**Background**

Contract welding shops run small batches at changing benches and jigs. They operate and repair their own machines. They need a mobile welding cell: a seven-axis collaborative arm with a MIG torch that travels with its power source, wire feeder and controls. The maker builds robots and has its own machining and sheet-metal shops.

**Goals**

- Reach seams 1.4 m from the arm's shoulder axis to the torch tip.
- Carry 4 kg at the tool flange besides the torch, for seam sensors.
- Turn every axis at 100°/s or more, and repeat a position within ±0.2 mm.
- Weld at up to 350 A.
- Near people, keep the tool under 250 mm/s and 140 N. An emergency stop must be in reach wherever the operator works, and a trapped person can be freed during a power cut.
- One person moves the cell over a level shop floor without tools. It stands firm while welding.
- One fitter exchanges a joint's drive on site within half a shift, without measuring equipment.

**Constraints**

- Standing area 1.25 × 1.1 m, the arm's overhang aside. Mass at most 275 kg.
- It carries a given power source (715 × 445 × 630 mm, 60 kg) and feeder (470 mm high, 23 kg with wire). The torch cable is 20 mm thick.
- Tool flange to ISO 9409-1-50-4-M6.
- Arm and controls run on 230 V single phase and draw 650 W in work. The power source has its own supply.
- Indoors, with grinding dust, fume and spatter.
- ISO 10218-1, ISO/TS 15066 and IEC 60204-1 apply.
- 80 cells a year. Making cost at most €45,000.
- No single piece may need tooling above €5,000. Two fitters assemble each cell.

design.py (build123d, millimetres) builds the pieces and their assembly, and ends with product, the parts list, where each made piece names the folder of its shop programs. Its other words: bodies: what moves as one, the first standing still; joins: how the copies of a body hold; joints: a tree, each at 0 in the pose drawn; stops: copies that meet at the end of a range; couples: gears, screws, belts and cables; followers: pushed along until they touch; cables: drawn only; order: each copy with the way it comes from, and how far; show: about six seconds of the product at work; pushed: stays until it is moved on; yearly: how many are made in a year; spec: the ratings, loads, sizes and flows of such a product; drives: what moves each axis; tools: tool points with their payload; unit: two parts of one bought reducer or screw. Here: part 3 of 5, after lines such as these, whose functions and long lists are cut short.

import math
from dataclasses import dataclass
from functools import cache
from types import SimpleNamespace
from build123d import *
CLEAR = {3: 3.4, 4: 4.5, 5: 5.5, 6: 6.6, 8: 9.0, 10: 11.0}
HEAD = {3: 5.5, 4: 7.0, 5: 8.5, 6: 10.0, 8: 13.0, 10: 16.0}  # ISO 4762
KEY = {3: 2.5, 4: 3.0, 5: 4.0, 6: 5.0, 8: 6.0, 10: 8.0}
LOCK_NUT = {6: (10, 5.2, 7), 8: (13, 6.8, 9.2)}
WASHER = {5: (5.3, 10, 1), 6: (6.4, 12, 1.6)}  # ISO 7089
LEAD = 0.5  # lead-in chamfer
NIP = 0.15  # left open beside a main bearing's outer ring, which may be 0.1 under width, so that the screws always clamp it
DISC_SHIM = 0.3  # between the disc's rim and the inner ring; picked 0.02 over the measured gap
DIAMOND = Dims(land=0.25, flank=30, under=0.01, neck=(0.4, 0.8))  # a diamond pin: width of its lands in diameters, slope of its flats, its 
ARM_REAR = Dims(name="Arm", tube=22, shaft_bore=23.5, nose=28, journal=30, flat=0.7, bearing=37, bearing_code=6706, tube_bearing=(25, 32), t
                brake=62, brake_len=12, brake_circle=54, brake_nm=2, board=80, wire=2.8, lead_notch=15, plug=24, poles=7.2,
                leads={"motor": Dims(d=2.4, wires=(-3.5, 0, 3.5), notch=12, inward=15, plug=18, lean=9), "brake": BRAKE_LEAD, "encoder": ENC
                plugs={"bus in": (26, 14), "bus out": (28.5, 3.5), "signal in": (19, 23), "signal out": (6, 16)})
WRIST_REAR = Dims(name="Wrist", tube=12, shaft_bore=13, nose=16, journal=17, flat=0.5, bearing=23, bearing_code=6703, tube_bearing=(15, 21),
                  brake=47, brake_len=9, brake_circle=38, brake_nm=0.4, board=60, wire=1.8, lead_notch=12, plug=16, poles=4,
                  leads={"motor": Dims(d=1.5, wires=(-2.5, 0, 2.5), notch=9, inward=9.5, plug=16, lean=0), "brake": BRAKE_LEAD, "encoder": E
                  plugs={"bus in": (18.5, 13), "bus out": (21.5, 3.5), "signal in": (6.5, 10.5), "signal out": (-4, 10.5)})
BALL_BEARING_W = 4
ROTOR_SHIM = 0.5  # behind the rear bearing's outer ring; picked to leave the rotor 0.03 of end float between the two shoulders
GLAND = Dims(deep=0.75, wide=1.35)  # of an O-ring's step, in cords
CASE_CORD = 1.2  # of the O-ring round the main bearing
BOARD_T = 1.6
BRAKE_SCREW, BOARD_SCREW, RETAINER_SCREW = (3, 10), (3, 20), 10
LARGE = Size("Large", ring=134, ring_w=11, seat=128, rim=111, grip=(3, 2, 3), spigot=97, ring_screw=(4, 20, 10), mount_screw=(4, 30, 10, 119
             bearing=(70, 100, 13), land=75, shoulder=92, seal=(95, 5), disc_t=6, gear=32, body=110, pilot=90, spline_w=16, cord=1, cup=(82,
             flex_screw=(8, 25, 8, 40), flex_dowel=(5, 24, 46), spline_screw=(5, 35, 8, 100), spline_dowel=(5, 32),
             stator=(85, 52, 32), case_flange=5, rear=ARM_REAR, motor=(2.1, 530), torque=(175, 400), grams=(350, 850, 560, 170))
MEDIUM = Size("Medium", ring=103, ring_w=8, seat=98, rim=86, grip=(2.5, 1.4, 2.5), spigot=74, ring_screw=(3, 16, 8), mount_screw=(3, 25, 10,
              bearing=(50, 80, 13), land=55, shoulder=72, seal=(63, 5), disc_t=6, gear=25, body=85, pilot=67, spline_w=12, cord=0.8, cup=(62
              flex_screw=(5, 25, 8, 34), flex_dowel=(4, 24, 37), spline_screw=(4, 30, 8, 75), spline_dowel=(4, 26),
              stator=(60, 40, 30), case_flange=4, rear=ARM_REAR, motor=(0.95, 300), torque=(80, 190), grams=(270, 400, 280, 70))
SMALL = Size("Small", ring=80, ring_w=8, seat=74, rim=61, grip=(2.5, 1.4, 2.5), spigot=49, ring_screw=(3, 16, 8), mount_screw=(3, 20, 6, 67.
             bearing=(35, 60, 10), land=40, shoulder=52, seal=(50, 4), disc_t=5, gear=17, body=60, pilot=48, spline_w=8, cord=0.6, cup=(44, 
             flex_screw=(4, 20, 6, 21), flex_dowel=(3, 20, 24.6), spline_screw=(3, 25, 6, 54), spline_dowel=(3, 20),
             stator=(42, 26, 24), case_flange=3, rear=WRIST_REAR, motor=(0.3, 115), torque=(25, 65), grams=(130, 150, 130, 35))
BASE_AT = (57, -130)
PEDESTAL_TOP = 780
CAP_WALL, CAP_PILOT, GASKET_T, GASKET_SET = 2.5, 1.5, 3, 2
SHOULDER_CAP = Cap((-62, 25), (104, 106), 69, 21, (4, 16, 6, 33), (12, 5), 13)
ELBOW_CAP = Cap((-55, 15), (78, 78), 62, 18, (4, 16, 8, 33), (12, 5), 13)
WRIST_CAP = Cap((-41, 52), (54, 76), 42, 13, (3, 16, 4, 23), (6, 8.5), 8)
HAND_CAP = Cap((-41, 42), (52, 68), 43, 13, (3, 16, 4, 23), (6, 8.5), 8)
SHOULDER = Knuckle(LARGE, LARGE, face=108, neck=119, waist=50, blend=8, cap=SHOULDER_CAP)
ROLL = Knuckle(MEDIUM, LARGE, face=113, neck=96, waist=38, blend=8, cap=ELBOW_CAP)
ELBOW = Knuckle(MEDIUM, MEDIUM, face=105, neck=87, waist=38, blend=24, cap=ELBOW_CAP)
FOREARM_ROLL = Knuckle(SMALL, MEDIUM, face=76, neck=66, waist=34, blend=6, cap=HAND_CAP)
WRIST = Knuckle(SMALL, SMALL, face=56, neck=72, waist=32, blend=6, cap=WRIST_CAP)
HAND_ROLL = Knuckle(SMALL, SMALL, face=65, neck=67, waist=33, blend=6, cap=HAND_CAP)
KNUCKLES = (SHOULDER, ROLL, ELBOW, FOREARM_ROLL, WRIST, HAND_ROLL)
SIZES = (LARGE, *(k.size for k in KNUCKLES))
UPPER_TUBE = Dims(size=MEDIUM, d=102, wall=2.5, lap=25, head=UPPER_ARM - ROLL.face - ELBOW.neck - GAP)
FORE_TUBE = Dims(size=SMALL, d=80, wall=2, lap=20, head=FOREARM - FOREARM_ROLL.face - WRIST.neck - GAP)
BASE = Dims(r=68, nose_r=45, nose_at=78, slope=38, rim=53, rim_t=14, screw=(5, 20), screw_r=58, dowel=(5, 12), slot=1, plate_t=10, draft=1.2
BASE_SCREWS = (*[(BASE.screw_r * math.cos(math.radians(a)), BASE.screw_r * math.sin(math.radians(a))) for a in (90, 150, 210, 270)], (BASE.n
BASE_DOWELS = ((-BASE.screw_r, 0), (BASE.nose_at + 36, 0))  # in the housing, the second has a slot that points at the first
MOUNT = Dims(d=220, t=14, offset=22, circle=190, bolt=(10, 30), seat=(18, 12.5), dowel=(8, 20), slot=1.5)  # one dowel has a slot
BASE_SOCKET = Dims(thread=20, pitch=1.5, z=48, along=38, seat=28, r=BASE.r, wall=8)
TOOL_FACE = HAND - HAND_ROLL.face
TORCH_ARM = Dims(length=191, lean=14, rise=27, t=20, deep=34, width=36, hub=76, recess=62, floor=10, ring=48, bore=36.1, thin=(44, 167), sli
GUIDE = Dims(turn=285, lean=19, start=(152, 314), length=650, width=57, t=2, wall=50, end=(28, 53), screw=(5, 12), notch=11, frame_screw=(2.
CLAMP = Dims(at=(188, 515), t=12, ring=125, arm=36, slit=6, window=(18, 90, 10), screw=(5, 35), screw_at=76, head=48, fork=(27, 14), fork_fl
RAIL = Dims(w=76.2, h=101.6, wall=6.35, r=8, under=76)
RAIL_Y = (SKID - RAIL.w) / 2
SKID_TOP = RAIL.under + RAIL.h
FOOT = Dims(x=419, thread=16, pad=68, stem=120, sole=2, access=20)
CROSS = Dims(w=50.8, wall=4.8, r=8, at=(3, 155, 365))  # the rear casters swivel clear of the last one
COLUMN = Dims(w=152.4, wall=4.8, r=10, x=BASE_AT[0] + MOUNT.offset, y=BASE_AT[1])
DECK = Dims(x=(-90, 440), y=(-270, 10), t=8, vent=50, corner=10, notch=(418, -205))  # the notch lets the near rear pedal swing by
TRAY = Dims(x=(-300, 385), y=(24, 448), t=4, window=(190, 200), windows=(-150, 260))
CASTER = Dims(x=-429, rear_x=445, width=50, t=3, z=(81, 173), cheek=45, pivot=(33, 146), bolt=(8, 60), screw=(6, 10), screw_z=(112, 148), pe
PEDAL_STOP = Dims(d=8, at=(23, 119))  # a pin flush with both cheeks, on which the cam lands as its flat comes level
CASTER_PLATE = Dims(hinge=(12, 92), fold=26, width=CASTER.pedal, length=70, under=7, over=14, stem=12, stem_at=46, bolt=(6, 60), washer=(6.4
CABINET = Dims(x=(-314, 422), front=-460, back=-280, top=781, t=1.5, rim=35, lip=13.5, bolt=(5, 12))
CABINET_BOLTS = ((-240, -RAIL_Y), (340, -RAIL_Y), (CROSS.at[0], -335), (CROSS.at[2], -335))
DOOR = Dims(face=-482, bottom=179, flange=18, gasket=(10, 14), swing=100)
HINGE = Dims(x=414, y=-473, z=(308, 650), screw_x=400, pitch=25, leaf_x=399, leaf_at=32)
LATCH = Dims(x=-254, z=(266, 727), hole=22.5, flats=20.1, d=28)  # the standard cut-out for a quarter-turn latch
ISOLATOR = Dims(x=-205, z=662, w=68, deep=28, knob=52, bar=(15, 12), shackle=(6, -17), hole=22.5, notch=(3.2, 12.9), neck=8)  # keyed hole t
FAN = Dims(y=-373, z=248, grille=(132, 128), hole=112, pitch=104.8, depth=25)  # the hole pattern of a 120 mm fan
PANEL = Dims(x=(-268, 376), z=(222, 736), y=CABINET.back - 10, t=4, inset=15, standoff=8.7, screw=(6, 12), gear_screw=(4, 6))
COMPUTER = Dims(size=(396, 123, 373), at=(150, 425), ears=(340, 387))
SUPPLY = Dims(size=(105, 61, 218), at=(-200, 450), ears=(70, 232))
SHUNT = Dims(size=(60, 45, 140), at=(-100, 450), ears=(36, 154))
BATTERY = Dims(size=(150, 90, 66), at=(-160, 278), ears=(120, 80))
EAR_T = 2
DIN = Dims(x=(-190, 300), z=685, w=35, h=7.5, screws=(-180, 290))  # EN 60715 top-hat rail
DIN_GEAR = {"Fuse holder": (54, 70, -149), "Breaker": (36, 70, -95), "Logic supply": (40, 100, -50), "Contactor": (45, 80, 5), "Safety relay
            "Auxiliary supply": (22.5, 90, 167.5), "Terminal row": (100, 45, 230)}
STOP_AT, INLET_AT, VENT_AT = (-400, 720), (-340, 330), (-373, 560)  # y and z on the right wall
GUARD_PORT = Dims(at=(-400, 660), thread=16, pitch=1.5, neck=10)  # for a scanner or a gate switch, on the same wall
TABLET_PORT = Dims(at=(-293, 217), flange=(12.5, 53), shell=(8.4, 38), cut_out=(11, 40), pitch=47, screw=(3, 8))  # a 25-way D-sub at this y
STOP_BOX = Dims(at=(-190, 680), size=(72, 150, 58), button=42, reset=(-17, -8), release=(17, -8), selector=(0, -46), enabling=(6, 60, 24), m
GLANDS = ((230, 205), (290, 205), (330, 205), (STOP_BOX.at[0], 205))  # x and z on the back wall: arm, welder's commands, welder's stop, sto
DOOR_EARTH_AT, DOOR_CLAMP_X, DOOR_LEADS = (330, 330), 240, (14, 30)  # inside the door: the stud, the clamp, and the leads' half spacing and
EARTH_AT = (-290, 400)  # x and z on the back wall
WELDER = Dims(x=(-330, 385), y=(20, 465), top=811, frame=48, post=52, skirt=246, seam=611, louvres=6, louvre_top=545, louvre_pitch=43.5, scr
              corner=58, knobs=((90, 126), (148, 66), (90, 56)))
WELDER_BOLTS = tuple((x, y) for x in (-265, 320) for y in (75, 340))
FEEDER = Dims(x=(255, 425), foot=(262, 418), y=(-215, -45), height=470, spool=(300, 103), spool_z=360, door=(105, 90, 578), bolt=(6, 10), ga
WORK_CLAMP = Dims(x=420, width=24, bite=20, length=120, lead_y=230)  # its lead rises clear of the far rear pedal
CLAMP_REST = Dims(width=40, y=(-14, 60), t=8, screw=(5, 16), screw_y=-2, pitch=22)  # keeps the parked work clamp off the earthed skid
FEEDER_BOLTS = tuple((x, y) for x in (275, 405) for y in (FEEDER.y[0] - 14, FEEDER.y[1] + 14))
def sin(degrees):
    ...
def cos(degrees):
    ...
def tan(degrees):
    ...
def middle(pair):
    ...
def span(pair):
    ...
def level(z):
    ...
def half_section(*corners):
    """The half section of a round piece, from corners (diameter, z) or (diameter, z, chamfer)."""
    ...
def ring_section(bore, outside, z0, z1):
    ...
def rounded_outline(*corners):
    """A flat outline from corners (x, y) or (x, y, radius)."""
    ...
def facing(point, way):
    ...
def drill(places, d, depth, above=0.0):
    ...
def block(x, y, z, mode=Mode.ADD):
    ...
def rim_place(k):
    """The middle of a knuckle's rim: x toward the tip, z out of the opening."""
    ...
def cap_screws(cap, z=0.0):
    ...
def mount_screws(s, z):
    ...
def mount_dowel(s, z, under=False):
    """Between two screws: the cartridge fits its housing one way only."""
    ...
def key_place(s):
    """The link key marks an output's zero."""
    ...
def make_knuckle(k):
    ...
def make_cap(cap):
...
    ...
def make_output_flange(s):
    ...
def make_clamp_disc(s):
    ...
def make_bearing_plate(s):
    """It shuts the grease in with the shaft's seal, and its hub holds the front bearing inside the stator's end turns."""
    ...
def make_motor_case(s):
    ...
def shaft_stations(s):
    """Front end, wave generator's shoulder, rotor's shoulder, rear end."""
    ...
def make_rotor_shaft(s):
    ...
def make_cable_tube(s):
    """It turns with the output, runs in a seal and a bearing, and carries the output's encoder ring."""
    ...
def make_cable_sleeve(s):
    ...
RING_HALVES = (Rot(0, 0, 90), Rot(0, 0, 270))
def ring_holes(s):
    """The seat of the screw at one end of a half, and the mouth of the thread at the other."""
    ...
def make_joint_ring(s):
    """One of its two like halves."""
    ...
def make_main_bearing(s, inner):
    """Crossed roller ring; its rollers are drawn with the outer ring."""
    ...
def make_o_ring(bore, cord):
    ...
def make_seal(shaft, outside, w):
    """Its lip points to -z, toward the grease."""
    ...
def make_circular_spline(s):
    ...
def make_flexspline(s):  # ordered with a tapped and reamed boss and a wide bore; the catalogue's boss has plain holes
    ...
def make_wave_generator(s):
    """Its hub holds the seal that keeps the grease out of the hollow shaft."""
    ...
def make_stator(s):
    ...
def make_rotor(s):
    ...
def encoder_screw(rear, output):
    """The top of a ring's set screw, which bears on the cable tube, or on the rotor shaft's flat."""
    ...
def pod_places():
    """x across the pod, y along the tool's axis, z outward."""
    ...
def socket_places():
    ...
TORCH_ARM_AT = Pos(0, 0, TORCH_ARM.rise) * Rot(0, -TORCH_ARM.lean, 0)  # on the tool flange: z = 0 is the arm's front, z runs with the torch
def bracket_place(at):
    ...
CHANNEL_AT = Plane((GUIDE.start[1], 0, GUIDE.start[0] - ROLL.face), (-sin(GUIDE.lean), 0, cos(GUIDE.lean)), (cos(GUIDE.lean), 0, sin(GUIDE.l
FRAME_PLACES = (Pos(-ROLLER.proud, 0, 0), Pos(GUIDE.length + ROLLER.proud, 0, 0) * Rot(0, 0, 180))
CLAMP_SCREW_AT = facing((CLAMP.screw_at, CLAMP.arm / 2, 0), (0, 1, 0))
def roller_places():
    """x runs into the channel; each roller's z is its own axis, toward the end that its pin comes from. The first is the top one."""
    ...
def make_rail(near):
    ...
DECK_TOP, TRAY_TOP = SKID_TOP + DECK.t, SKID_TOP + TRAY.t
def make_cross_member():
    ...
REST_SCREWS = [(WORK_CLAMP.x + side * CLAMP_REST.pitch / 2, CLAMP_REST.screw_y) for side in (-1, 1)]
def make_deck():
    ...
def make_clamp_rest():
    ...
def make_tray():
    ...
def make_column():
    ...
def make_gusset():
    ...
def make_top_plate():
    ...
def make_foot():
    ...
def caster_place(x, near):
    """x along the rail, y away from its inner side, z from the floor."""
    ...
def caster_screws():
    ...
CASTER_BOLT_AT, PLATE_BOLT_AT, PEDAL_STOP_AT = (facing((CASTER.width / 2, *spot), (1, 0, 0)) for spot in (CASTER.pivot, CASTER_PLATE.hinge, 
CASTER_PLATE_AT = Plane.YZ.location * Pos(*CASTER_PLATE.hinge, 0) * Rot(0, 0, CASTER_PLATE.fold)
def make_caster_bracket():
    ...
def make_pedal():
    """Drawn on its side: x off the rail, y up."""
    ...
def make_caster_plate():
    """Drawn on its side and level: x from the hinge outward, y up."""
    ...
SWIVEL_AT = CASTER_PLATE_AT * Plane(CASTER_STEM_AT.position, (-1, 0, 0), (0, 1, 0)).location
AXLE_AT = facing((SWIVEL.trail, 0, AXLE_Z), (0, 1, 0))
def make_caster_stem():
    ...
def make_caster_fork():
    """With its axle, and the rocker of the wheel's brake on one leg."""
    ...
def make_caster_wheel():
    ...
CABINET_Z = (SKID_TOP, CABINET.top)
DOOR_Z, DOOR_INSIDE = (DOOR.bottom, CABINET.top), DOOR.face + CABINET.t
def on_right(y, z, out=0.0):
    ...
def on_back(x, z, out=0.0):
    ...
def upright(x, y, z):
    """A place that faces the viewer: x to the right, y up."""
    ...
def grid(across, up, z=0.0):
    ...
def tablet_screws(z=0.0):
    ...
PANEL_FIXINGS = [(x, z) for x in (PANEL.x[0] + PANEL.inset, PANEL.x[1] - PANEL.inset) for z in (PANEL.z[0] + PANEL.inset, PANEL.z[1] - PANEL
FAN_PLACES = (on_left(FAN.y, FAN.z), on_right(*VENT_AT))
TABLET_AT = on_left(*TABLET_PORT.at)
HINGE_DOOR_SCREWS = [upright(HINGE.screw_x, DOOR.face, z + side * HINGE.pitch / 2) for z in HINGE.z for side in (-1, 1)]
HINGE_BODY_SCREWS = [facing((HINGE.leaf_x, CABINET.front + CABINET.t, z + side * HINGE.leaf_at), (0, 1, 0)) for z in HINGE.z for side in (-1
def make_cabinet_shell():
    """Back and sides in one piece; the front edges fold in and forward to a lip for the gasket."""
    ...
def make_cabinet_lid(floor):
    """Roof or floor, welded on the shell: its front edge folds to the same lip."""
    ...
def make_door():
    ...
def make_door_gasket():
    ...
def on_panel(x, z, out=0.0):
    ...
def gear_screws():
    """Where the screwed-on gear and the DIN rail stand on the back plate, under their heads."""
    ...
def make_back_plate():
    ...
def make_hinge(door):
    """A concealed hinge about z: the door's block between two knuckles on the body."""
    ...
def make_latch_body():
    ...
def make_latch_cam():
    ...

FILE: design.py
def make_isolator():
    """The escutcheon on the door, with a notch for a padlock, and its keyed and threaded neck."""
    i = ISOLATOR
    with BuildPart() as switch:
        with BuildSketch():
            RectangleRounded(i.w, i.w, 6)
        extrude(amount=i.deep)
        fillet(switch.edges().group_by(Axis.Z)[-1], 4)
        drill([Pos(0, 0, i.deep)], i.knob + 0.4, 6)
        drill([Pos(-i.w / 2, i.shackle[1], 2 * i.shackle[0])], 1.5 * i.shackle[0], 2 * i.shackle[0])
        revolve(ring_section(0, 22, -ISOLATOR.neck, 0), Axis.Z)
        block((-1.4, 1.4), (0, ISOLATOR.notch[1] - 0.3), (0.2 - CABINET.t, 0))
    return switch.part


def make_isolator_switch():
    with BuildPart() as switch:
        block((-24, 24), (-28, 28), (-ISOLATOR.neck - 55, -ISOLATOR.neck))
    return switch.part


def make_isolator_knob():
    i = ISOLATOR
    with BuildPart() as knob:
        revolve(half_section((0, i.deep - 5.9), (i.knob, i.deep - 5.9), (i.knob, i.deep + 2, 1.5), (0, i.deep + 2)), Axis.Z)
        with BuildSketch(level(i.deep + 2)):
            RectangleRounded(i.knob - 6, i.bar[0], 4)
        extrude(amount=i.bar[1])
        fillet(knob.edges().group_by(Axis.Z)[-1], 2)
        drill([Pos(-i.shackle[1] / 2, i.shackle[1], i.deep + 2)], i.shackle[0], 8)
    return knob.part


@cache
def make_grille():
    with BuildPart() as grille:
        with BuildSketch():
            RectangleRounded(*FAN.grille, 8)
        extrude(amount=8)
        fillet(grille.edges().group_by(Axis.Z)[-1], 2)
        block((0, FAN.grille[0] / 2 + 7), (-14, 14), (0, 5))  # tab that opens it
        drill([Pos(0, 0, 6)], FAN.hole, 6)
        with BuildSketch(level(5)):
            with PolarLocations(0, 8):
                SlotArc(Edge.make_three_point_arc((12, 0), (32, 10), (42, 31)), 4)
        extrude(amount=4, mode=Mode.SUBTRACT)
        drill([p * Rot(180, 0, 0) for p in grid(FAN.pitch, FAN.pitch)], 4, 7)
    return grille.part


def make_fan():
    with BuildPart() as fan:
        with BuildSketch():
            RectangleRounded(119, 119, 6)
            Circle(FAN.hole / 2, mode=Mode.SUBTRACT)
            Circle(20)
            with PolarLocations(38, 7):
                Rectangle(42, 12, rotation=15)
        extrude(amount=-FAN.depth)
        drill(grid(FAN.pitch, FAN.pitch), CLEAR[4], FAN.depth)
    return fan.part


def make_flanged_unit(unit):
    """A boxed unit with a screwed flange above and below."""
    wide, deep, high = unit.size
    with BuildPart() as box:
        block((-wide / 2, wide / 2), (-high / 2, high / 2), (0, deep))
        block((-wide / 2, wide / 2), (-unit.ears[1] / 2 - 6, unit.ears[1] / 2 + 6), (0, EAR_T))
        drill(grid(*unit.ears, EAR_T), CLEAR[4], EAR_T)
    return box.part


def make_din_rail():
    with BuildPart() as rail:
        hat = [(-17.5, 7.5), (-12.5, 7.5), (-12.5, 1), (12.5, 1), (12.5, 7.5), (17.5, 7.5), (17.5, 6.5), (13.5, 6.5), (13.5, 0), (-13.5, 0), (-13.5, 6.5), (-17.5, 6.5)]
        extrude(Plane.YZ.offset(DIN.x[0]) * rounded_outline(*hat), span(DIN.x), dir=(1, 0, 0))
        drill([Pos(x, 0, 1) for x in DIN.screws], CLEAR[4], 1)
    return rail.part


@cache
def make_din_unit(name):
    wide, deep, _ = DIN_GEAR[name]
    half = [(DIN.w / 2, DIN.h), (DIN.w / 2, DIN.h - 1), (DIN.w / 2 - 0.8, DIN.h - 1), (DIN.w / 2 + 0.4, 3), (42, 3), (42, 0.7 * deep), (22, 0.7 * deep), (22, deep)]
    with BuildPart() as unit:
        extrude(Plane.YZ * rounded_outline(*half, *[(-y, z) for y, z in half[::-1]]), wide / 2, both=True)
    return unit.part


@cache
def make_panel_fitting(head, height, thread, length, bore=0):
    """A socket, gland or button that stands on z = 0 with its threaded neck below."""
    with BuildPart() as fitting:
        revolve(half_section((bore, -length), (thread, -length, LEAD), (thread, 0), (head, 0), (head, height, 1.5), (bore, height)), Axis.Z)
    return fitting.part


def make_tablet_socket():
    t = TABLET_PORT
    with BuildPart() as socket:
        for size, z, length in ((t.flange, 0, 1), (t.shell, 1, 6), ([side - 1 for side in t.cut_out], 0, -12)):
            with BuildSketch(level(z)):
                RectangleRounded(*size, 2)
            extrude(amount=length)
        with BuildSketch(level(7)):
            RectangleRounded(t.shell[0] - 2, t.shell[1] - 2, 1)
        extrude(amount=-2, mode=Mode.SUBTRACT)
        drill(tablet_screws(1), 3.2, 1)
    return socket.part


def make_stop_box():
    with BuildPart() as box:
        with BuildSketch():
            RectangleRounded(*STOP_BOX.size[:2], 8)
        extrude(amount=STOP_BOX.size[2])
        fillet(box.edges().group_by(Axis.Z)[-1], 4)
        with BuildSketch(level(STOP_BOX.size[2])):  # the buttons for reset and brake release, and the switch that picks an axis
            with Locations(STOP_BOX.reset, STOP_BOX.release, STOP_BOX.selector):
                Circle(11)
        extrude(amount=6)
        with Locations((*STOP_BOX.selector, STOP_BOX.size[2] + 6)):
            Box(6, 20, 10, align=(Align.CENTER, Align.CENTER, Align.MIN))
        with Locations((STOP_BOX.size[0] / 2, 0, STOP_BOX.size[2] / 2)):  # the enabling switch lies under the fingers
            Box(*STOP_BOX.enabling, align=(Align.MIN, Align.CENTER, Align.CENTER))
    return box.part


def make_door_clamp():
    aside, height = DOOR_LEADS
    with BuildPart() as clamp:
        extrude(Plane.YZ * rounded_outline((0, -25), (height + 8, -22, 6), (height + 8, 22, 6), (0, 25)), 6, both=True)
        drill([facing((6, height, side * aside), (1, 0, 0)) for side in (1, -1)], 8, 12)
    return clamp.part


def make_weld_stud():
    with BuildPart() as stud:
        revolve(half_section((0, 0), (7.5, 0), (7.5, 1), (6, 1), (6, 12, LEAD), (0, 12)), Axis.Z)
    return stud.part


def make_stop_button(contacts):
    behind_wall = [(0, -45), (20, -45), (20, -14), (22, -14), (22, 0)] if contacts else [(0, 0)]
    with BuildPart() as button:
        revolve(half_section(*behind_wall, (30, 0), (30, 8), (20, 10), (20, 18), (40, 18), (40, 30, 5), (0, 30)), Axis.Z)
    return button.part


# ================================================================ welder and feeder, bought
WELDER_CASE_X = (WELDER.x[0] + WELDER.frame, WELDER.x[1] - WELDER.frame)
WELDER_INNER_Y = (WELDER.y[0] + WELDER.post, WELDER.y[1] - WELDER.post)
WELDER_CASE_Y = (WELDER.y[0] + 3, WELDER.y[1] - 3)
WELDER_SCREWS = [facing((x, y, z), (0, side, 0)) for y, side in zip(WELDER_CASE_Y, (-1, 1)) for x in (WELDER_CASE_X[0] + 17, WELDER_CASE_X[1] - 17) for z in WELDER.screws]


def make_welder_case():
    with BuildPart() as case:
        block(WELDER_CASE_X, WELDER_CASE_Y, (WELDER.skirt, WELDER.top - 5))
        fillet(case.edges().filter_by(Axis.X).group_by(Axis.Z)[-1], 10)
        for side, way in zip(WELDER_CASE_Y, (-1, 1)):
            block(WELDER_CASE_X, (side, side - 8 * way), (WELDER.seam - 2, WELDER.seam + 2), Mode.SUBTRACT)
        drill(WELDER_SCREWS, *WELDER.recess)
        with Locations(facing((WELDER_CASE_X[1], *WELDER.inlet), (1, 0, 0))):  # gland for its own supply cord
            Cylinder(22, 35, align=(Align.CENTER, Align.CENTER, Align.MIN))
    return case.part


@cache
def make_welder_screw():
    """The head of a screw in its side panels."""
    d, high = WELDER.recess[0] - 0.4, WELDER.recess[1] + 1
    with BuildPart() as head:
        revolve(half_section((0, 0), (d, 0), (d, high, 1.5), (0, high)), Axis.Z)
        extrude(hexagon(3, high), 2, dir=(0, 0, -1), mode=Mode.SUBTRACT)
    return head.part


def welder_nuts():
    return [Pos(x, y, TRAY_TOP + WELDER.boss) for x, y in WELDER_BOLTS]


def make_welder_skirt():
    y, t = (WELDER.y[0] + 4, WELDER.y[1] - 4), 3
    with BuildPart() as skirt:
        block(WELDER_CASE_X, y, (TRAY_TOP, WELDER.skirt))
        block(WELDER_CASE_X, (y[0] + t, y[1] - t), (TRAY_TOP + t, WELDER.skirt), Mode.SUBTRACT)
        for x in WELDER.forks:
            block(x, WELDER.y, (TRAY_TOP + 18, WELDER.skirt - 8), Mode.SUBTRACT)
        with Locations(welder_nuts()):
            Cylinder(WELDER.bolt[0], WELDER.boss, align=(Align.CENTER, Align.CENTER, Align.MAX))
        drill(welder_nuts(), WELDER.bolt[0], WELDER.boss)
    return skirt.part


@cache
def make_welder_frame():
    """An end frame; x = 0 is its outer face, y = 0 the welder's middle."""
    half, top = span(WELDER.y) / 2, WELDER.top
    with BuildPart() as frame:
        extrude(Plane.YZ * rounded_outline((-half, TRAY_TOP), (half, TRAY_TOP), (half, top, 14), (-half, top, 14)), WELDER.frame, dir=(1, 0, 0))
        chamfer([e for e in frame.faces().sort_by(Axis.X)[0].edges() if e.center().Z > TRAY_TOP + 1], 10)
        corner = rounded_outline((-2, top - WELDER.corner), (-2, top - 14), (12, top + 2), (WELDER.frame, top + 2, 4), (WELDER.frame, top - WELDER.corner))
        for side in (1, -1):  # bumpers on the upper corners
            extrude(Plane.XZ.offset(side * (half + 2)) * corner, WELDER.post + 2, dir=(0, side, 0))
            drill([facing((WELDER.frame / 2 + 4, side * (half + 2), top - 43), (0, side, 0))], 9, 4)
        block((0, WELDER.frame), (WELDER.post - half, half - WELDER.post), (TRAY_TOP, top - 42), Mode.SUBTRACT)
        block((0, 8), (WELDER.post - half, half - WELDER.post), (top - 42, top), Mode.SUBTRACT)
        block((0, WELDER.frame), (WELDER.post - half, half - WELDER.post), (top - 4, top), Mode.SUBTRACT)
        drill([facing((8, 0, top - 30), (-1, 0, 0))], 12, 4)
    return frame.part


WELDER_PANEL_Z = (WELDER.louvre_top + 4, WELDER.top - 42)
WELDER_PANEL_AT = Pos(WELDER_CASE_X[0] - 36, middle(WELDER.y), WELDER_PANEL_Z[0]) * Rot(0, math.degrees(math.atan2(32, span(WELDER_PANEL_Z))), 0) * Plane((0, 0, 0), (0, -1, 0), (-1, 0, 0)).location


def make_welder_panel():
    """The sloping control panel with its rib, the plate for its knobs, a ledge under that, and the mains switch."""
    back, (low, top) = WELDER_CASE_X[0], WELDER_PANEL_Z
    with BuildPart() as panel:
        extrude(Plane.XZ.offset(-WELDER_INNER_Y[0]) * rounded_outline((back, low), (back, top), (back - 4, top), (back - 36, low)), span(WELDER_INNER_Y), dir=(0, 1, 0))
        for at, size, height in (((15, 100), (24, 186, 4), 5), ((104, 110), (124, 150, 6), 3), ((86, 31), (160, 6, 2), 9), ((-82, 110), (64, 64, 8), 14), ((-82, 110), (14, 52, 4), 28)):
            with BuildSketch(Plane(WELDER_PANEL_AT)):
                with Locations(at):
                    RectangleRounded(*size)
            extrude(amount=height)
    return panel.part


@cache
def make_welder_knob():
    with BuildPart() as knob:
        revolve(half_section((0, 0), (32, 0), (30, 9), (22, 9), (20, 21, 1.5), (0, 21)), Axis.Z)
    return knob.part


def make_welder_louvres():
    back = WELDER_CASE_X[0]
    with BuildPart() as louvres:
        for i in range(WELDER.louvres):
            top = WELDER.louvre_top - i * WELDER.louvre_pitch
            blade = rounded_outline((back - 38, top - 26), (back - 34, top - 26), (back - 30, top - 4), (back - 10, top - 4), (back - 10, top), (back - 36, top))
            extrude(Plane.XZ.offset(-WELDER_INNER_Y[0]) * blade, span(WELDER_INNER_Y), dir=(0, 1, 0))
        for y in ((WELDER_INNER_Y[0], WELDER_INNER_Y[0] + 4), (WELDER_INNER_Y[1] - 4, WELDER_INNER_Y[1])):
            block((back - 20, back - 10), y, (top - 26, WELDER.louvre_top))
    return louvres.part


def make_welder_screen():
    back = WELDER_CASE_X[0]
    with BuildPart() as screen:
        block((back - 10, back), WELDER_INNER_Y, (WELDER.louvre_top - WELDER.louvres * WELDER.louvre_pitch + 10, WELDER.louvre_top + 4))
    return screen.part


FEEDER_TOP = DECK_TOP + FEEDER.height
TORCH_SOCKET = (middle(FEEDER.x) + 20, middle(FEEDER.y), FEEDER_TOP + 60)


def make_feeder():
    with BuildPart() as feeder:
        block(FEEDER.x, FEEDER.y, (DECK_TOP, FEEDER_TOP))
        fillet(feeder.edges().filter_by(Axis.Y).group_by(Axis.Z)[-1], 25)
        block(FEEDER.foot, (FEEDER.y[0] - 26, FEEDER.y[1] + 26), (DECK_TOP, DECK_TOP + 3))
        drill([Pos(x, y, DECK_TOP + 3) for x, y in FEEDER_BOLTS], CLEAR[FEEDER.bolt[0]], 3)
        with Locations((*TORCH_SOCKET[:2], FEEDER_TOP + 30)):
            Cylinder(20, 60)
        drum, deep = FEEDER.spool[0] + 15, FEEDER.spool[1] + 17  # the cover of an S300 spool, which comes off outward
        add(facing((FEEDER.x[1], middle(FEEDER.y), FEEDER.spool_z), (1, 0, 0)) * Solid.revolve(half_section((0, 0), (drum, 0), (drum, deep, 6), (0, deep)), 360, Axis.Z))
        with BuildSketch(Plane((FEEDER.x[1], middle(FEEDER.y) + 18, FEEDER.door[2]), (0, 1, 0), (1, 0, 0))):  # door of the drive rolls
            RectangleRounded(*FEEDER.door[:2], 6)
        extrude(amount=5)
        with Locations(facing((FEEDER.x[1], FEEDER.y[0] + 30, FEEDER.gas_z), (1, 0, 0))):  # gas inlet, 5/8-18 UNF
            Cylinder(11, 22, align=(Align.CENTER, Align.CENTER, Align.MIN))
    return feeder.part


def make_work_clamp():
    """y = 0 is the edge that it bites on."""
    c, jaw = WORK_CLAMP, CLAMP_REST.t / 2
    half = [(6, jaw + 3), (-c.bite + 6, jaw + 3), (-c.bite + 6, jaw), (-c.bite, jaw), (-c.bite, jaw + 8, 3), (22, 22, 20), (c.length, 32, 3), (c.length, 18, 3), (42, 7)]
    with BuildPart() as clamp:
        extrude(Plane.YZ * rounded_outline(*half, *[(y, -z, *r) for y, z, *r in half[::-1]]), c.width / 2, both=True)
    return clamp.part


# ================================================================ standard parts
def hexagon(across, z):
    return Face(Wire.make_polygon([(across / 2 / cos(30) * cos(a), across / 2 / cos(30) * sin(a), z) for a in range(0, 360, 60)]))


@cache
def make_screw(standard, d, length):
    tip = [(0, -length), (d, -length, 0.12 * d)]
    head = {"ISO4762": lambda: [(d, 0), (HEAD[d], 0), (HEAD[d], d, 0.1 * d), (0, d)],
            "ISO7380": lambda: [(d, 0), (1.9 * d, 0), (1.9 * d, 0.08 * d), (1.5 * d, 0.38 * d), (0.8 * d, 0.55 * d), (0, 0.55 * d)],
            "TAPPING": lambda: [(d, 0), (1.9 * d, 0), (1.9 * d, 0.75 * d, 0.3 * d), (0, 0.75 * d)]}[standard]()
    with BuildPart() as screw:
        revolve(half_section(*tip, *head), Axis.Z)
        key = KEY[d] if standard == "ISO4762" else 0.63 * d
        extrude(hexagon(key, head[-1][1]), 0.4 * d, dir=(0, 0, -1), mode=Mode.SUBTRACT)
    return screw.part


@cache
def make_set_screw(d, length):
    """ISO 4026; z = 0 is its top."""
    with BuildPart() as screw:
        revolve(half_section((0, 0), (d, 0), (d, -length, 0.12 * d), (0, -length)), Axis.Z)
        extrude(hexagon(d / 2, 0), 0.5 * d, dir=(0, 0, -1), mode=Mode.SUBTRACT)
    return screw.part


@cache
def make_lock_nut(d):
    """ISO 7040."""
    across, metal, height = LOCK_NUT[d]
    with BuildPart() as nut:
        add(make_nut(d, across, metal))
        revolve(half_section((d, metal), (across - 0.8, metal), (across - 0.8, height, 0.9), (d, height)), Axis.Z)
    return nut.part


@cache
def make_nut(d, across, height):
    with BuildPart() as nut:
        extrude(hexagon(across, 0), height, dir=(0, 0, 1))
        drill([Pos(0, 0, height)], d, height)
    return nut.part


@cache
def make_pin(d, length):
    with BuildPart() as pin:
        revolve(half_section((0, 0), (d, 0, 0.1 * d), (d, length, 0.1 * d), (0, length)), Axis.Z)
    return pin.part


@cache
def make_diamond_pin(d, length, seat):
    """Round over its press seat; beyond that it bears on two lands only, at +y and -y."""
    land, head, neck, start = DIAMOND.land * d / 2, d - DIAMOND.under, d - DIAMOND.neck[0], seat + DIAMOND.neck[1]
    waist = land + math.sqrt(head * head / 4 - land * land) * tan(DIAMOND.flank)
    with BuildPart() as pin:
        revolve(half_section((0, 0), (d, 0, 0.1 * d), (d, seat), (neck, seat), (neck, start), (head, start), (head, length, 0.1 * d), (0, length)), Axis.Z)
        with BuildSketch(level(start)):
            Circle(d)
            Polygon((waist, 0), (0, waist / tan(DIAMOND.flank)), (-waist, 0), (0, -waist / tan(DIAMOND.flank)), mode=Mode.SUBTRACT)
        extrude(amount=length, mode=Mode.SUBTRACT)
    return pin.part


@cache
def make_sleeve(bore, outside, length):
    with BuildPart() as sleeve:
        revolve(ring_section(bore, outside, 0, length), Axis.Z)
    return sleeve.part


# ================================================================ places of the copies
def each(frames, places):
    return [frame * place for frame in frames for place in places]


def fixed(s, z=0.0):
    return [face * Pos(0, 0, z) for face, size in zip(FACES, SIZES) if size is s]


def turned(s, z=0.0):
    return [output * Pos(0, 0, z) for output, size in zip(OUTPUTS, SIZES) if size is s]


def rears(rear, frames=FACES):
    return [(frame, s) for frame, s in zip(frames, SIZES) if s.rear is rear]


def joint_lines(s):
    return turned(s) + [head for size, head in TUBE_HEADS.items() if size is s]


def rotor_bearings(s):
    return s.hub_end, s.end_wall - BALL_BEARING_W


def rotor_shim(rear):
    """It touches the outer ring only."""
    return rear.bearing - 3, rear.bearing, ROTOR_SHIM


def disc_shim(s):
    return s.bearing[0], s.land, DISC_SHIM


def spline_o_rings(s):
    inside = GLAND.deep * s.cord / 2
    return [face * Pos(0, 0, z) for face in fixed(s) for z in (s.spline_front + inside, s.spline_back - inside)]


def case_o_rings(s):
    return fixed(s, s.case_front + NIP - GLAND.deep * CASE_CORD / 2)


def ring_halves(s):
    return each(joint_lines(s), RING_HALVES)


def encoder_rings(rear, output):
    if output:
        return [at * Pos(0, 0, s.tube_front - s.tube_len) for at, s in rears(rear, OUTPUTS)]
    return [at * Pos(0, 0, shaft_stations(s)[3]) for at, s in rears(rear)]


def rims(cap):
    return [face * rim_place(k) for face, k in zip(FACES[1:], KNUCKLES) if k.cap is cap]


def cap_screw_places(knuckles):
    return [face * rim_place(k) * p for face, k in zip(FACES[1:], KNUCKLES) if k in knuckles for p in cap_screws(k.cap, GASKET_SET + k.cap.pocket[1])]


def behind(place, t=CABINET.t):
    """On the other side of a wall, facing the other way."""
    return place * Pos(0, 0, -t) * Rot(180, 0, 0)


def din_place(name, index=0):
    return on_panel(DIN_GEAR[name][2] + index * (DIN_GEAR[name][0] + 1), DIN.z)


RAIL_Z = RAIL.under + RAIL.h / 2

GUSSET_PLACES = [Pos(COLUMN.x, COLUMN.y, DECK_TOP) * Rot(0, 0, a) * Pos(COLUMN.w / 2, 0, 0) * Rot(90, 0, 0) for a in (0, 180)]
FOOT_PLACES = [Pos(x, y, 0) for y in (-RAIL_Y, RAIL_Y) for x in (-FOOT.x, FOOT.x)]
CASTER_PLACES = [caster_place(x, near) for x in (CASTER.x, CASTER.rear_x) for near in (True, False)]
SWIVEL_PLACES = each(CASTER_PLACES, [SWIVEL_AT])
# The far rear lift has its bolts turned round, so that they go in from the rail's end and not from the cross member's side.
PEDAL_BOLT_PLACES, PLATE_BOLT_PLACES = ([*each(CASTER_PLACES[:-1], [bolt]), behind(CASTER_PLACES[-1] * bolt, CASTER.width)] for bolt in (CASTER_BOLT_AT, PLATE_BOLT_AT))
PEDAL_WASHER_PLACES = each(CASTER_PLACES, [facing((side * CASTER.pedal / 2, *CASTER.pivot), (side, 0, 0)) for side in (1, -1)])
PLATE_WASHER_PLACES = each(CASTER_PLACES, [facing((side * CASTER_PLATE.width / 2, *CASTER_PLATE.hinge), (side, 0, 0)) for side in (1, -1)])
CABINET_BOLT_PLACES = [Pos(x, y, SKID_TOP + CABINET.t) for x, y in CABINET_BOLTS]
HINGE_PLACES = [Pos(HINGE.x, HINGE.y, z) for z in HINGE.z]
LATCH_PLACES = [upright(LATCH.x, DOOR.face, z) for z in LATCH.z]
ISOLATOR_AT = upright(ISOLATOR.x, DOOR.face, ISOLATOR.z)
DOOR_EARTH = facing((DOOR_EARTH_AT[0], DOOR_INSIDE, DOOR_EARTH_AT[1]), (0, 1, 0))
FAN_SCREWS = [behind(FAN_PLACES[0] * p, CABINET.t + FAN.depth) for p in grid(FAN.pitch, FAN.pitch)]
VENT_SCREWS = [behind(FAN_PLACES[1] * p) for p in grid(FAN.pitch, FAN.pitch)]
STANDOFF_PLACES = [on_back(*p) for p in PANEL_FIXINGS]
WELDER_FRAME_PLACES = [Pos(x, middle(WELDER.y), 0) * Rot(0, 0, a) for x, a in zip(WELDER.x, (0, 180))]
WELDER_BOLT_PLACES = [facing((x, y, SKID_TOP), (0, 0, -1)) for x, y in WELDER_BOLTS]
FEEDER_BOLT_PLACES = [Pos(x, y, DECK_TOP + 3) for x, y in FEEDER_BOLTS]
WORK_CLAMP_AT = Pos(WORK_CLAMP.x, CLAMP_REST.y[1], DECK_TOP + CLAMP_REST.t / 2)
STOP_BOX_AT = on_back(*STOP_BOX.at, STOP_BOX.magnet[1])
FOOT_AT = Pos(*BASE_AT, PEDESTAL_TOP)
SEAM_SCREWS = [FOOT_AT * facing((x, y, BASE_FOOT_H - BASE.plate_t), (0, 0, -1)) for x, y in BASE_SCREWS]
BRAKE_SCREW_PLACES = [face * p for face, s in zip(FACES, SIZES) for p in brake_screws(s.rear, s.brake_front - BRAKE_SCREW[1] / 2)]
BOARD_SCREW_PLACES = [face * p for face, s in zip(FACES, SIZES) for p in board_screws(s.rear, s.board_front - BOARD_T)]
TUBE_HEADS = {MEDIUM: OUTPUTS[2] * Pos(0, 0, UPPER_TUBE.head), SMALL: OUTPUTS[4] * Pos(0, 0, FORE_TUBE.head)}
LINK_KEYS = [at * key_place(s) for s in (LARGE, MEDIUM, SMALL) for at in joint_lines(s)]
ENCODER_SCREWS = [at * encoder_screw(rear, output) for output in (False, True) for rear in (ARM_REAR, WRIST_REAR) for at in encoder_rings(rear, output)]
GUIDE_AT = OUTPUTS[2] * Rot(0, 0, GUIDE.turn)
CHANNEL = GUIDE_AT * CHANNEL_AT
CLAMP_SCREW_PLACES = [GUIDE_AT * bracket_place(at) * CLAMP_SCREW_AT for at in CLAMP.at]
ROLLER_FRAMES = each([CHANNEL], FRAME_PLACES)
FRAME_ROLLERS = each(ROLLER_FRAMES, roller_places()[1:])
PODS = each([OUTPUTS[6]], pod_places())
TOOL_SOCKETS = each([OUTPUTS[6]], socket_places())
TOOL_AT = OUTPUTS[6] * Pos(0, 0, TOOL_FACE)
TORCH_ARM_PLACE = TOOL_AT * TORCH_ARM_AT
TORCH_AT = TORCH_ARM_PLACE * Pos(TORCH_ARM.length, 0, 0)

if __name__ == "__main__":
    assembly = Compound(children=[
        Pos(0, -RAIL_Y, RAIL_Z) * make_rail(True),  # Near rail-1
        Pos(0, RAIL_Y, RAIL_Z) * make_rail(False),  # Far rail-1
        *[Pos(x, 0, RAIL_Z) * make_cross_member() for x in CROSS.at],  # Cross member
        Pos(middle(DECK.x), middle(DECK.y), SKID_TOP) * make_deck(),  # Deck-1
        Pos(middle(TRAY.x), middle(TRAY.y), SKID_TOP) * make_tray(),  # Welder tray-1
        Pos(COLUMN.x, COLUMN.y, DECK_TOP) * make_column(),  # Column-1
        *[at * make_gusset() for at in GUSSET_PLACES],  # Gusset
        Pos(COLUMN.x, COLUMN.y, PEDESTAL_TOP) * make_top_plate(),  # Top plate-1
        *[at * make_foot() for at in FOOT_PLACES],  # Levelling foot
        *[at * make_sleeve(0, FOOT.pad - 3, FOOT.sole) for at in FOOT_PLACES],  # Foot sole
        *[at * Pos(0, 0, RAIL.under + RAIL.wall) * make_nut(16, 24, 8) for at in FOOT_PLACES],  # Foot lock nut
        *[at * make_caster_bracket() for at in CASTER_PLACES],  # Caster bracket
        *[at * make_screw("ISO7380", *CASTER.screw) for at in each(CASTER_PLACES, caster_screws())],  # Caster screw
        *[at * PEDAL_STOP_AT * Pos(0, 0, -CASTER.width) * make_pin(PEDAL_STOP.d, CASTER.width) for at in CASTER_PLACES],  # Pedal stop
        *[at * Plane.YZ.location * make_pedal() for at in CASTER_PLACES],  # Caster pedal
        *[at * make_screw("ISO7380", *CASTER.bolt) for at in PEDAL_BOLT_PLACES],  # Pedal bolt
        *[at * make_sleeve(*CASTER.washer) for at in PEDAL_WASHER_PLACES],  # Pedal washer
        *[at * Pos(0, 0, CASTER.washer[2]) * make_sleeve(*CASTER.spring) for at in PEDAL_WASHER_PLACES],  # Pedal spring
        *[behind(at, CASTER.width) * make_lock_nut(CASTER.bolt[0]) for at in PEDAL_BOLT_PLACES],  # Pedal nut
        *[at * CASTER_PLATE_AT * make_caster_plate() for at in CASTER_PLACES],  # Caster plate
        *[at * make_sleeve(*CASTER_PLATE.washer) for at in PLATE_WASHER_PLACES],  # Plate washer
        *[at * Pos(0, 0, CASTER_PLATE.washer[2]) * make_sleeve(*CASTER_PLATE.spring) for at in PLATE_WASHER_PLACES],  # Plate spring
        *[at * make_screw("ISO7380", *CASTER_PLATE.bolt) for at in PLATE_BOLT_PLACES],  # Plate bolt
        *[behind(at, CASTER.width) * make_lock_nut(CASTER_PLATE.bolt[0]) for at in PLATE_BOLT_PLACES],  # Plate nut
        *[at * make_caster_stem() for at in SWIVEL_PLACES],  # Caster stem
        *[at * make_caster_fork() for at in SWIVEL_PLACES],  # Caster fork
        *[at * AXLE_AT * make_caster_wheel() for at in SWIVEL_PLACES],  # Caster wheel
        make_cabinet_shell(),  # Cabinet shell-1
        make_cabinet_lid(False),  # Cabinet roof-1
        make_cabinet_lid(True),  # Cabinet floor-1
        *[at * make_sleeve(*WASHER[5]) for at in CABINET_BOLT_PLACES],  # Cabinet washer
        *[at * Pos(0, 0, WASHER[5][2]) * make_screw("ISO4762", *CABINET.bolt) for at in CABINET_BOLT_PLACES],  # Cabinet bolt
        make_door(),  # Door-1
        upright(middle(CABINET.x), DOOR_INSIDE + DOOR.gasket[0], middle(CABINET_Z)) * make_door_gasket(),  # Door gasket-1
        *[at * make_hinge(False) for at in HINGE_PLACES],  # Hinge body leaf
        *[at * make_hinge(True) for at in HINGE_PLACES],  # Hinge door leaf
        *[at * make_screw("ISO7380", 5, 10) for at in HINGE_DOOR_SCREWS],  # Door screw
        *[at * make_screw("ISO7380", 4, 10) for at in HINGE_BODY_SCREWS],  # Hinge screw
        *[at * make_latch_body() for at in LATCH_PLACES],  # Latch body
        *[at * make_latch_cam() for at in LATCH_PLACES],  # Latch cam
        *[behind(at) * make_nut(22, 27, 4) for at in LATCH_PLACES],  # Latch nut
        ISOLATOR_AT * make_isolator(),  # Isolator plate-1
        ISOLATOR_AT * make_isolator_knob(),  # Isolator knob-1
        behind(ISOLATOR_AT) * make_nut(22, 27, 4),  # Isolator nut-1
        ISOLATOR_AT * make_isolator_switch(),  # Isolator switch-1
        *[at * make_grille() for at in FAN_PLACES],  # Filter grille
        FAN_PLACES[0] * Pos(0, 0, -CABINET.t) * make_fan(),  # Fan-1
        *[at * make_screw("ISO4762", 4, 30) for at in FAN_SCREWS],  # Fan screw
        *[at * make_screw("ISO4762", 4, 8) for at in VENT_SCREWS],  # Vent screw
        *[at * Rot(180, 0, 0) * make_sleeve(6, PANEL.standoff, 10) for at in STANDOFF_PLACES],  # Standoff
        make_back_plate(),  # Back plate-1
        *[on_panel(*p) * make_sleeve(*WASHER[6]) for p in PANEL_FIXINGS],  # Back plate washer
        *[on_panel(*p, WASHER[6][2]) * make_screw("ISO4762", *PANEL.screw) for p in PANEL_FIXINGS],  # Back plate screw
        on_panel(*COMPUTER.at) * make_flanged_unit(COMPUTER),  # Control computer-1
        on_panel(*SUPPLY.at) * make_flanged_unit(SUPPLY),  # Motor supply-1
        on_panel(*SHUNT.at) * make_flanged_unit(SHUNT),  # Shunt regulator-1
        on_panel(*BATTERY.at) * make_flanged_unit(BATTERY),  # Backup battery-1
        on_panel(0, DIN.z) * make_din_rail(),  # DIN rail-1
        *[at * make_screw("ISO7380", *PANEL.gear_screw) for at in gear_screws()],  # Gear screw
        din_place("Fuse holder") * make_din_unit("Fuse holder"),  # Fuse holder-1
        din_place("Breaker") * make_din_unit("Breaker"),  # Breaker-1
        din_place("Logic supply") * make_din_unit("Logic supply"),  # Logic supply-1
        *[din_place("Contactor", i) * make_din_unit("Contactor") for i in (0, 1)],  # Contactor
        din_place("Safety relay") * make_din_unit("Safety relay"),  # Safety relay-1
        din_place("Network switch") * make_din_unit("Network switch"),  # Network switch-1
        din_place("Auxiliary supply") * make_din_unit("Auxiliary supply"),  # Auxiliary supply-1
        din_place("Terminal row") * make_din_unit("Terminal row"),  # Terminal row-1
        on_right(*STOP_AT) * make_stop_button(True),  # Stop button-1
        STOP_BOX_AT * make_stop_box(),  # Stop box-1
        on_back(*STOP_BOX.at) * make_sleeve(0, *STOP_BOX.magnet),  # Stop box magnet-1
        STOP_BOX_AT * Pos(0, STOP_BOX.button, STOP_BOX.size[2]) * make_stop_button(False),  # Stop box button-1
        on_right(*INLET_AT) * make_panel_fitting(32, 22, 22, 14),  # Mains inlet-1
        *[behind(on_right(*p)) * make_nut(22, 27, 4) for p in (STOP_AT, INLET_AT)],  # Panel nut
        on_right(*GUARD_PORT.at) * make_panel_fitting(20, 14, GUARD_PORT.thread, GUARD_PORT.neck),  # Guard socket-1
        behind(on_right(*GUARD_PORT.at)) * make_nut(GUARD_PORT.thread, 20, 4),  # Guard nut-1
        TABLET_AT * make_tablet_socket(),  # Tablet socket-1
        *[TABLET_AT * at * make_screw("ISO7380", *TABLET_PORT.screw) for at in tablet_screws(1)],  # Socket screw
        *[behind(TABLET_AT * at) * make_nut(3, 5.5, 2.4) for at in tablet_screws()],  # Socket nut
        *[on_back(*g) * make_panel_fitting(25, 22, 20, 9, 10) for g in GLANDS],  # Cable gland
        *[behind(on_back(*g)) * make_nut(20, 24, 4) for g in GLANDS],  # Gland nut
        on_back(*EARTH_AT) * make_screw("ISO4762", 6, 16),  # Earth stud-1
        behind(on_back(*EARTH_AT)) * make_nut(6, 10, 5.2),  # Earth nut-1
        DOOR_EARTH * make_weld_stud(),  # Door earth stud-1
        DOOR_EARTH * Pos(0, 0, 1) * make_nut(6, 10, 5.2),  # Door earth nut-1
        Pos(DOOR_CLAMP_X, DOOR_INSIDE, ISOLATOR.z) * make_door_clamp(),  # Lead clamp-1
        make_welder_case(),  # Welder case-1
        *[at * Pos(0, 0, -WELDER.recess[1]) * make_welder_screw() for at in WELDER_SCREWS],  # Welder screw
        make_welder_skirt(),  # Welder skirt-1
        *[at * make_welder_frame() for at in WELDER_FRAME_PLACES],  # Welder frame
        make_welder_panel(),  # Welder panel-1
        *[WELDER_PANEL_AT * Pos(x, y, 3) * make_welder_knob() for x, y in WELDER.knobs],  # Welder knob
        make_welder_louvres(),  # Welder louvres-1
        make_welder_screen(),  # Welder screen-1
        *[at * make_screw("ISO7380", *WELDER.bolt) for at in WELDER_BOLT_PLACES],  # Welder bolt
        make_feeder(),  # Wire feeder-1
        *[at * make_screw("ISO4762", *FEEDER.bolt) for at in FEEDER_BOLT_PLACES],  # Feeder bolt
        Pos(WORK_CLAMP.x, 0, DECK_TOP) * make_clamp_rest(),  # Clamp rest-1
        *[Pos(x, y, DECK_TOP + CLAMP_REST.t) * make_screw("ISO7380", *CLAMP_REST.screw) for x, y in REST_SCREWS],  # Rest screw
        WORK_CLAMP_AT * make_work_clamp(),  # Work clamp-1
        FOOT_AT * make_base_foot(),  # Base foot-1
        FACES[0] * make_base_housing(),  # Base housing-1
        *[at * make_screw("ISO4762", *MOUNT.bolt) for at in each([FOOT_AT], mount_bolts(MOUNT.seat[1]))],  # Base bolt
        *[at * make_pin(*MOUNT.dowel) for at in each([FOOT_AT], mount_dowels(-MOUNT.dowel[1] / 2))],  # Base dowel
        *[at * make_screw("ISO4762", *BASE.screw) for at in SEAM_SCREWS],  # Seam screw
        *[FOOT_AT * Pos(x, y, BASE_FOOT_H - BASE.dowel[1] / 2) * make_pin(*BASE.dowel) for x, y in BASE_DOWELS],  # Seam dowel
        FOOT_AT * base_socket_place() * make_panel_fitting(26, 24, BASE_SOCKET.thread, 10),  # Base socket-1
        FACES[1] * make_knuckle(SHOULDER),  # Shoulder housing-1
        FACES[2] * make_knuckle(ROLL),  # Roll housing-1
        FACES[3] * make_knuckle(ELBOW),  # Elbow housing-1
        FACES[4] * make_knuckle(FOREARM_ROLL),  # Forearm housing-1
        FACES[5] * make_knuckle(WRIST),  # Wrist housing-1
        FACES[6] * make_knuckle(HAND_ROLL),  # Hand housing-1
        *[at * make_cap_gasket(SHOULDER_CAP) for at in rims(SHOULDER_CAP)],  # Shoulder gasket
        *[at * Pos(0, 0, GASKET_SET) * make_cap(SHOULDER_CAP) for at in rims(SHOULDER_CAP)],  # Shoulder cap
        *[at * make_cap_gasket(ELBOW_CAP) for at in rims(ELBOW_CAP)],  # Elbow gasket
        *[at * Pos(0, 0, GASKET_SET) * make_cap(ELBOW_CAP) for at in rims(ELBOW_CAP)],  # Elbow cap
        *[at * make_cap_gasket(WRIST_CAP) for at in rims(WRIST_CAP)],  # Wrist gasket
        *[at * Pos(0, 0, GASKET_SET) * make_cap(WRIST_CAP) for at in rims(WRIST_CAP)],  # Wrist cap
        *[at * make_cap_gasket(HAND_CAP) for at in rims(HAND_CAP)],  # Hand gasket
        *[at * Pos(0, 0, GASKET_SET) * make_cap(HAND_CAP) for at in rims(HAND_CAP)],  # Hand cap
        *[at * make_screw("ISO4762", *SHOULDER_CAP.screw[:2]) for at in cap_screw_places(KNUCKLES[:3])],  # Arm cap screw
        *[at * make_screw("ISO4762", *HAND_CAP.screw[:2]) for at in cap_screw_places(KNUCKLES[3:])],  # Wrist cap screw
        *[at * make_gear_case(LARGE) for at in fixed(LARGE)],  # Large gear case
        *[at * make_retainer(LARGE) for at in fixed(LARGE)],  # Large retainer
        *[at * make_seal(LARGE.land, *LARGE.seal) for at in fixed(LARGE)],  # Large seal
        *[at * make_circular_spline(LARGE) for at in fixed(LARGE)],  # Large circular spline
        *[at * make_o_ring(LARGE.pilot, LARGE.cord) for at in spline_o_rings(LARGE)],  # Large spline O-ring
        *[at * make_o_ring(LARGE.bearing[1], CASE_CORD) for at in case_o_rings(LARGE)],  # Large case O-ring
        *[at * make_bearing_plate(LARGE) for at in fixed(LARGE)],  # Large bearing plate
        *[at * make_motor_case(LARGE) for at in fixed(LARGE)],  # Large motor case
        *[at * make_stator(LARGE) for at in fixed(LARGE)],  # Large stator
        *[at * make_rotor(LARGE) for at in fixed(LARGE)],  # Large rotor
        *[at * make_rotor_shaft(LARGE) for at in fixed(LARGE)],  # Large rotor shaft
        *[at * make_wave_generator(LARGE) for at in fixed(LARGE)],  # Large wave generator

        *[at * make_flexspline(LARGE) for at in turned(LARGE)],  # Large flexspline
        *[at * make_clamp_disc(LARGE) for at in turned(LARGE)],  # Large clamp disc
        *[at * make_sleeve(*disc_shim(LARGE)) for at in turned(LARGE, LARGE.bearing_back - DISC_SHIM)],  # Large disc shim
        *[at * make_cable_sleeve(LARGE) for at in turned(LARGE)],  # Large cable sleeve
        *[at * make_output_flange(LARGE) for at in turned(LARGE)],  # Large output flange
        *[at * make_main_bearing(LARGE, False) for at in fixed(LARGE, LARGE.bearing_back)],  # Large bearing outer ring
        *[at * make_main_bearing(LARGE, True) for at in turned(LARGE, LARGE.bearing_back)],  # Large bearing inner ring
        *[at * make_cable_tube(LARGE) for at in turned(LARGE, LARGE.tube_front - LARGE.tube_len)],  # Large cable tube
        *[at * make_joint_ring(LARGE) for at in ring_halves(LARGE)],  # Large joint ring
        *[at * make_screw("ISO4762", *LARGE.ring_screw[:2]) for at in each(ring_halves(LARGE), ring_holes(LARGE)[:1])],  # Large ring screw
        *[at * make_screw("ISO4762", *LARGE.mount_screw[:2]) for at in each(fixed(LARGE), mount_screws(LARGE, LARGE.head_seat))],  # Large mounting screw
        *[at * make_screw("ISO4762", LARGE.mount_screw[0], RETAINER_SCREW) for at in each(fixed(LARGE), retainer_screws(LARGE, LARGE.head_seat))],  # Large retainer screw
        *[at * make_screw("ISO4762", *LARGE.flex_screw[:2]) for at in each(turned(LARGE), flex_screws(LARGE, LARGE.flange_floor))],  # Large flexspline screw
        *[at * make_screw("ISO4762", *LARGE.spline_screw[:2]) for at in each(fixed(LARGE), spline_screws(LARGE, LARGE.motor_front - LARGE.case_flange))],  # Large spline screw
        *[at * make_diamond_pin(*LARGE.flex_dowel[:2], flex_dowel_depth(LARGE)) for at in each(turned(LARGE), flex_dowels(LARGE, LARGE.journal_end + flex_dowel_depth(LARGE), under=True))],  # Large flexspline dowel
        *[at * make_diamond_pin(*LARGE.spline_dowel, spline_dowel_depth(LARGE)) for at in each(fixed(LARGE), spline_dowel(LARGE, LARGE.spline_front + spline_dowel_depth(LARGE)))],  # Large spline dowel
        *[at * make_pin(*LARGE.mount_dowel) for at in each(fixed(LARGE), mount_dowel(LARGE, LARGE.seat_floor - LARGE.mount_dowel[1] / 2))],  # Large mounting dowel
        *[at * make_gear_case(MEDIUM) for at in fixed(MEDIUM)],  # Medium gear case
        *[at * make_retainer(MEDIUM) for at in fixed(MEDIUM)],  # Medium retainer
        *[at * make_seal(MEDIUM.land, *MEDIUM.seal) for at in fixed(MEDIUM)],  # Medium seal
        *[at * make_circular_spline(MEDIUM) for at in fixed(MEDIUM)],  # Medium circular spline
        *[at * make_o_ring(MEDIUM.pilot, MEDIUM.cord) for at in spline_o_rings(MEDIUM)],  # Medium spline O-ring
        *[at * make_o_ring(MEDIUM.bearing[1], CASE_CORD) for at in case_o_rings(MEDIUM)],  # Medium case O-ring
        *[at * make_bearing_plate(MEDIUM) for at in fixed(MEDIUM)],  # Medium bearing plate
        *[at * make_motor_case(MEDIUM) for at in fixed(MEDIUM)],  # Medium motor case
        *[at * make_stator(MEDIUM) for at in fixed(MEDIUM)],  # Medium stator
        *[at * make_rotor(MEDIUM) for at in fixed(MEDIUM)],  # Medium rotor
        *[at * make_rotor_shaft(MEDIUM) for at in fixed(MEDIUM)],  # Medium rotor shaft
        *[at * make_wave_generator(MEDIUM) for at in fixed(MEDIUM)],  # Medium wave generator
        *[at * make_flexspline(MEDIUM) for at in turned(MEDIUM)],  # Medium flexspline
        *[at * make_clamp_disc(MEDIUM) for at in turned(MEDIUM)],  # Medium clamp disc
        *[at * make_sleeve(*disc_shim(MEDIUM)) for at in turned(MEDIUM, MEDIUM.bearing_back - DISC_SHIM)],  # Medium disc shim
        *[at * make_cable_sleeve(MEDIUM) for at in turned(MEDIUM)],  # Medium cable sleeve
        *[at * make_output_flange(MEDIUM) for at in turned(MEDIUM)],  # Medium output flange
        *[at * make_main_bearing(MEDIUM, False) for at in fixed(MEDIUM, MEDIUM.bearing_back)],  # Medium bearing outer ring
        *[at * make_main_bearing(MEDIUM, True) for at in turned(MEDIUM, MEDIUM.bearing_back)],  # Medium bearing inner ring
        *[at * make_cable_tube(MEDIUM) for at in turned(MEDIUM, MEDIUM.tube_front - MEDIUM.tube_len)],  # Medium cable tube
        *[at * make_joint_ring(MEDIUM) for at in ring_halves(MEDIUM)],  # Medium joint ring
        *[at * make_screw("ISO4762", *MEDIUM.ring_screw[:2]) for at in each(ring_halves(MEDIUM), ring_holes(MEDIUM)[:1])],  # Medium ring screw
        *[at * make_screw("ISO4762", *MEDIUM.mount_screw[:2]) for at in each(fixed(MEDIUM), mount_screws(MEDIUM, MEDIUM.head_seat))],  # Medium mounting screw
        *[at * make_screw("ISO4762", MEDIUM.mount_screw[0], RETAINER_SCREW) for at in each(fixed(MEDIUM), retainer_screws(MEDIUM, MEDIUM.head_seat))],  # Medium retainer screw
        *[at * make_screw("ISO4762", *MEDIUM.flex_screw[:2]) for at in each(turned(MEDIUM), flex_screws(MEDIUM, MEDIUM.flange_floor))],  # Medium flexspline screw
        *[at * make_screw("ISO4762", *MEDIUM.spline_screw[:2]) for at in each(fixed(MEDIUM), spline_screws(MEDIUM, MEDIUM.motor_front - MEDIUM.case_flange))],  # Medium spline screw
        *[at * make_diamond_pin(*MEDIUM.flex_dowel[:2], flex_dowel_depth(MEDIUM)) for at in each(turned(MEDIUM), flex_dowels(MEDIUM, MEDIUM.journal_end + flex_dowel_depth(MEDIUM), under=True))],  # Medium flexspline dowel
        *[at * make_diamond_pin(*MEDIUM.spline_dowel, spline_dowel_depth(MEDIUM)) for at in each(fixed(MEDIUM), spline_dowel(MEDIUM, MEDIUM.spline_front + spline_dowel_depth(MEDIUM)))],  # Medium spline dowel
        *[at * make_pin(*MEDIUM.mount_dowel) for at in each(fixed(MEDIUM), mount_dowel(MEDIUM, MEDIUM.seat_floor - MEDIUM.mount_dowel[1] / 2))],  # Medium mounting dowel
        *[at * make_gear_case(SMALL) for at in fixed(SMALL)],  # Small gear case
        *[at * make_retainer(SMALL) for at in fixed(SMALL)],  # Small retainer
        *[at * make_seal(SMALL.land, *SMALL.seal) for at in fixed(SMALL)],  # Small seal
        *[at * make_circular_spline(SMALL) for at in fixed(SMALL)],  # Small circular spline
        *[at * make_o_ring(SMALL.pilot, SMALL.cord) for at in spline_o_rings(SMALL)],  # Small spline O-ring
        *[at * make_o_ring(SMALL.bearing[1], CASE_CORD) for at in case_o_rings(SMALL)],  # Small case O-ring
        *[at * make_bearing_plate(SMALL) for at in fixed(SMALL)],  # Small bearing plate
        *[at * make_motor_case(SMALL) for at in fixed(SMALL)],  # Small motor case
        *[at * make_stator(SMALL) for at in fixed(SMALL)],  # Small stator
        *[at * make_rotor(SMALL) for at in fixed(SMALL)],  # Small rotor
        *[at * make_rotor_shaft(SMALL) for at in fixed(SMALL)],  # Small rotor shaft
        *[at * make_wave_generator(SMALL) for at in fixed(SMALL)],  # Small wave generator
        *[at * make_flexspline(SMALL) for at in turned(SMALL)],  # Small flexspline
        *[at * make_clamp_disc(SMALL) for at in turned(SMALL)],  # Small clamp disc
        *[at * make_sleeve(*disc_shim(SMALL)) for at in turned(SMALL, SMALL.bearing_back - DISC_SHIM)],  # Small disc shim
        *[at * make_cable_sleeve(SMALL) for at in turned(SMALL)],  # Small cable sleeve
        *[at * make_output_flange(SMALL) for at in turned(SMALL)],  # Small output flange
        *[at * make_main_bearing(SMALL, False) for at in fixed(SMALL, SMALL.bearing_back)],  # Small bearing outer ring
        *[at * make_main_bearing(SMALL, True) for at in turned(SMALL, SMALL.bearing_back)],  # Small bearing inner ring
        *[at * make_cable_tube(SMALL) for at in turned(SMALL, SMALL.tube_front - SMALL.tube_len)],  # Small cable tube
        *[at * make_joint_ring(SMALL) for at in ring_halves(SMALL)],  # Small joint ring
        *[at * make_screw("ISO4762", *SMALL.ring_screw[:2]) for at in each(ring_halves(SMALL), ring_holes(SMALL)[:1])],  # Small ring screw
        *[at * make_screw("ISO4762", *SMALL.mount_screw[:2]) for at in each(fixed(SMALL), mount_screws(SMALL, SMALL.head_seat))],  # Small mounting screw
        *[at * make_screw("ISO4762", SMALL.mount_screw[0], RETAINER_SCREW) for at in each(fixed(SMALL), retainer_screws(SMALL, SMALL.head_seat))],  # Small retainer screw
        *[at * make_screw("ISO4762", *SMALL.flex_screw[:2]) for at in each(turned(SMALL), flex_screws(SMALL, SMALL.flange_floor))],  # Small flexspline screw
        *[at * make_screw("ISO4762", *SMALL.spline_screw[:2]) for at in each(fixed(SMALL), spline_screws(SMALL, SMALL.motor_front - SMALL.case_flange))],  # Small spline screw
        *[at * make_diamond_pin(*SMALL.flex_dowel[:2], flex_dowel_depth(SMALL)) for at in each(turned(SMALL), flex_dowels(SMALL, SMALL.journal_end + flex_dowel_depth(SMALL), under=True))],  # Small flexspline dowel
        *[at * make_diamond_pin(*SMALL.spline_dowel, spline_dowel_depth(SMALL)) for at in each(fixed(SMALL), spline_dowel(SMALL, SMALL.spline_front + spline_dowel_depth(SMALL)))],  # Small spline dowel
        *[at * make_pin(*SMALL.mount_dowel) for at in each(fixed(SMALL), mount_dowel(SMALL, SMALL.seat_floor - SMALL.mount_dowel[1] / 2))],  # Small mounting dowel
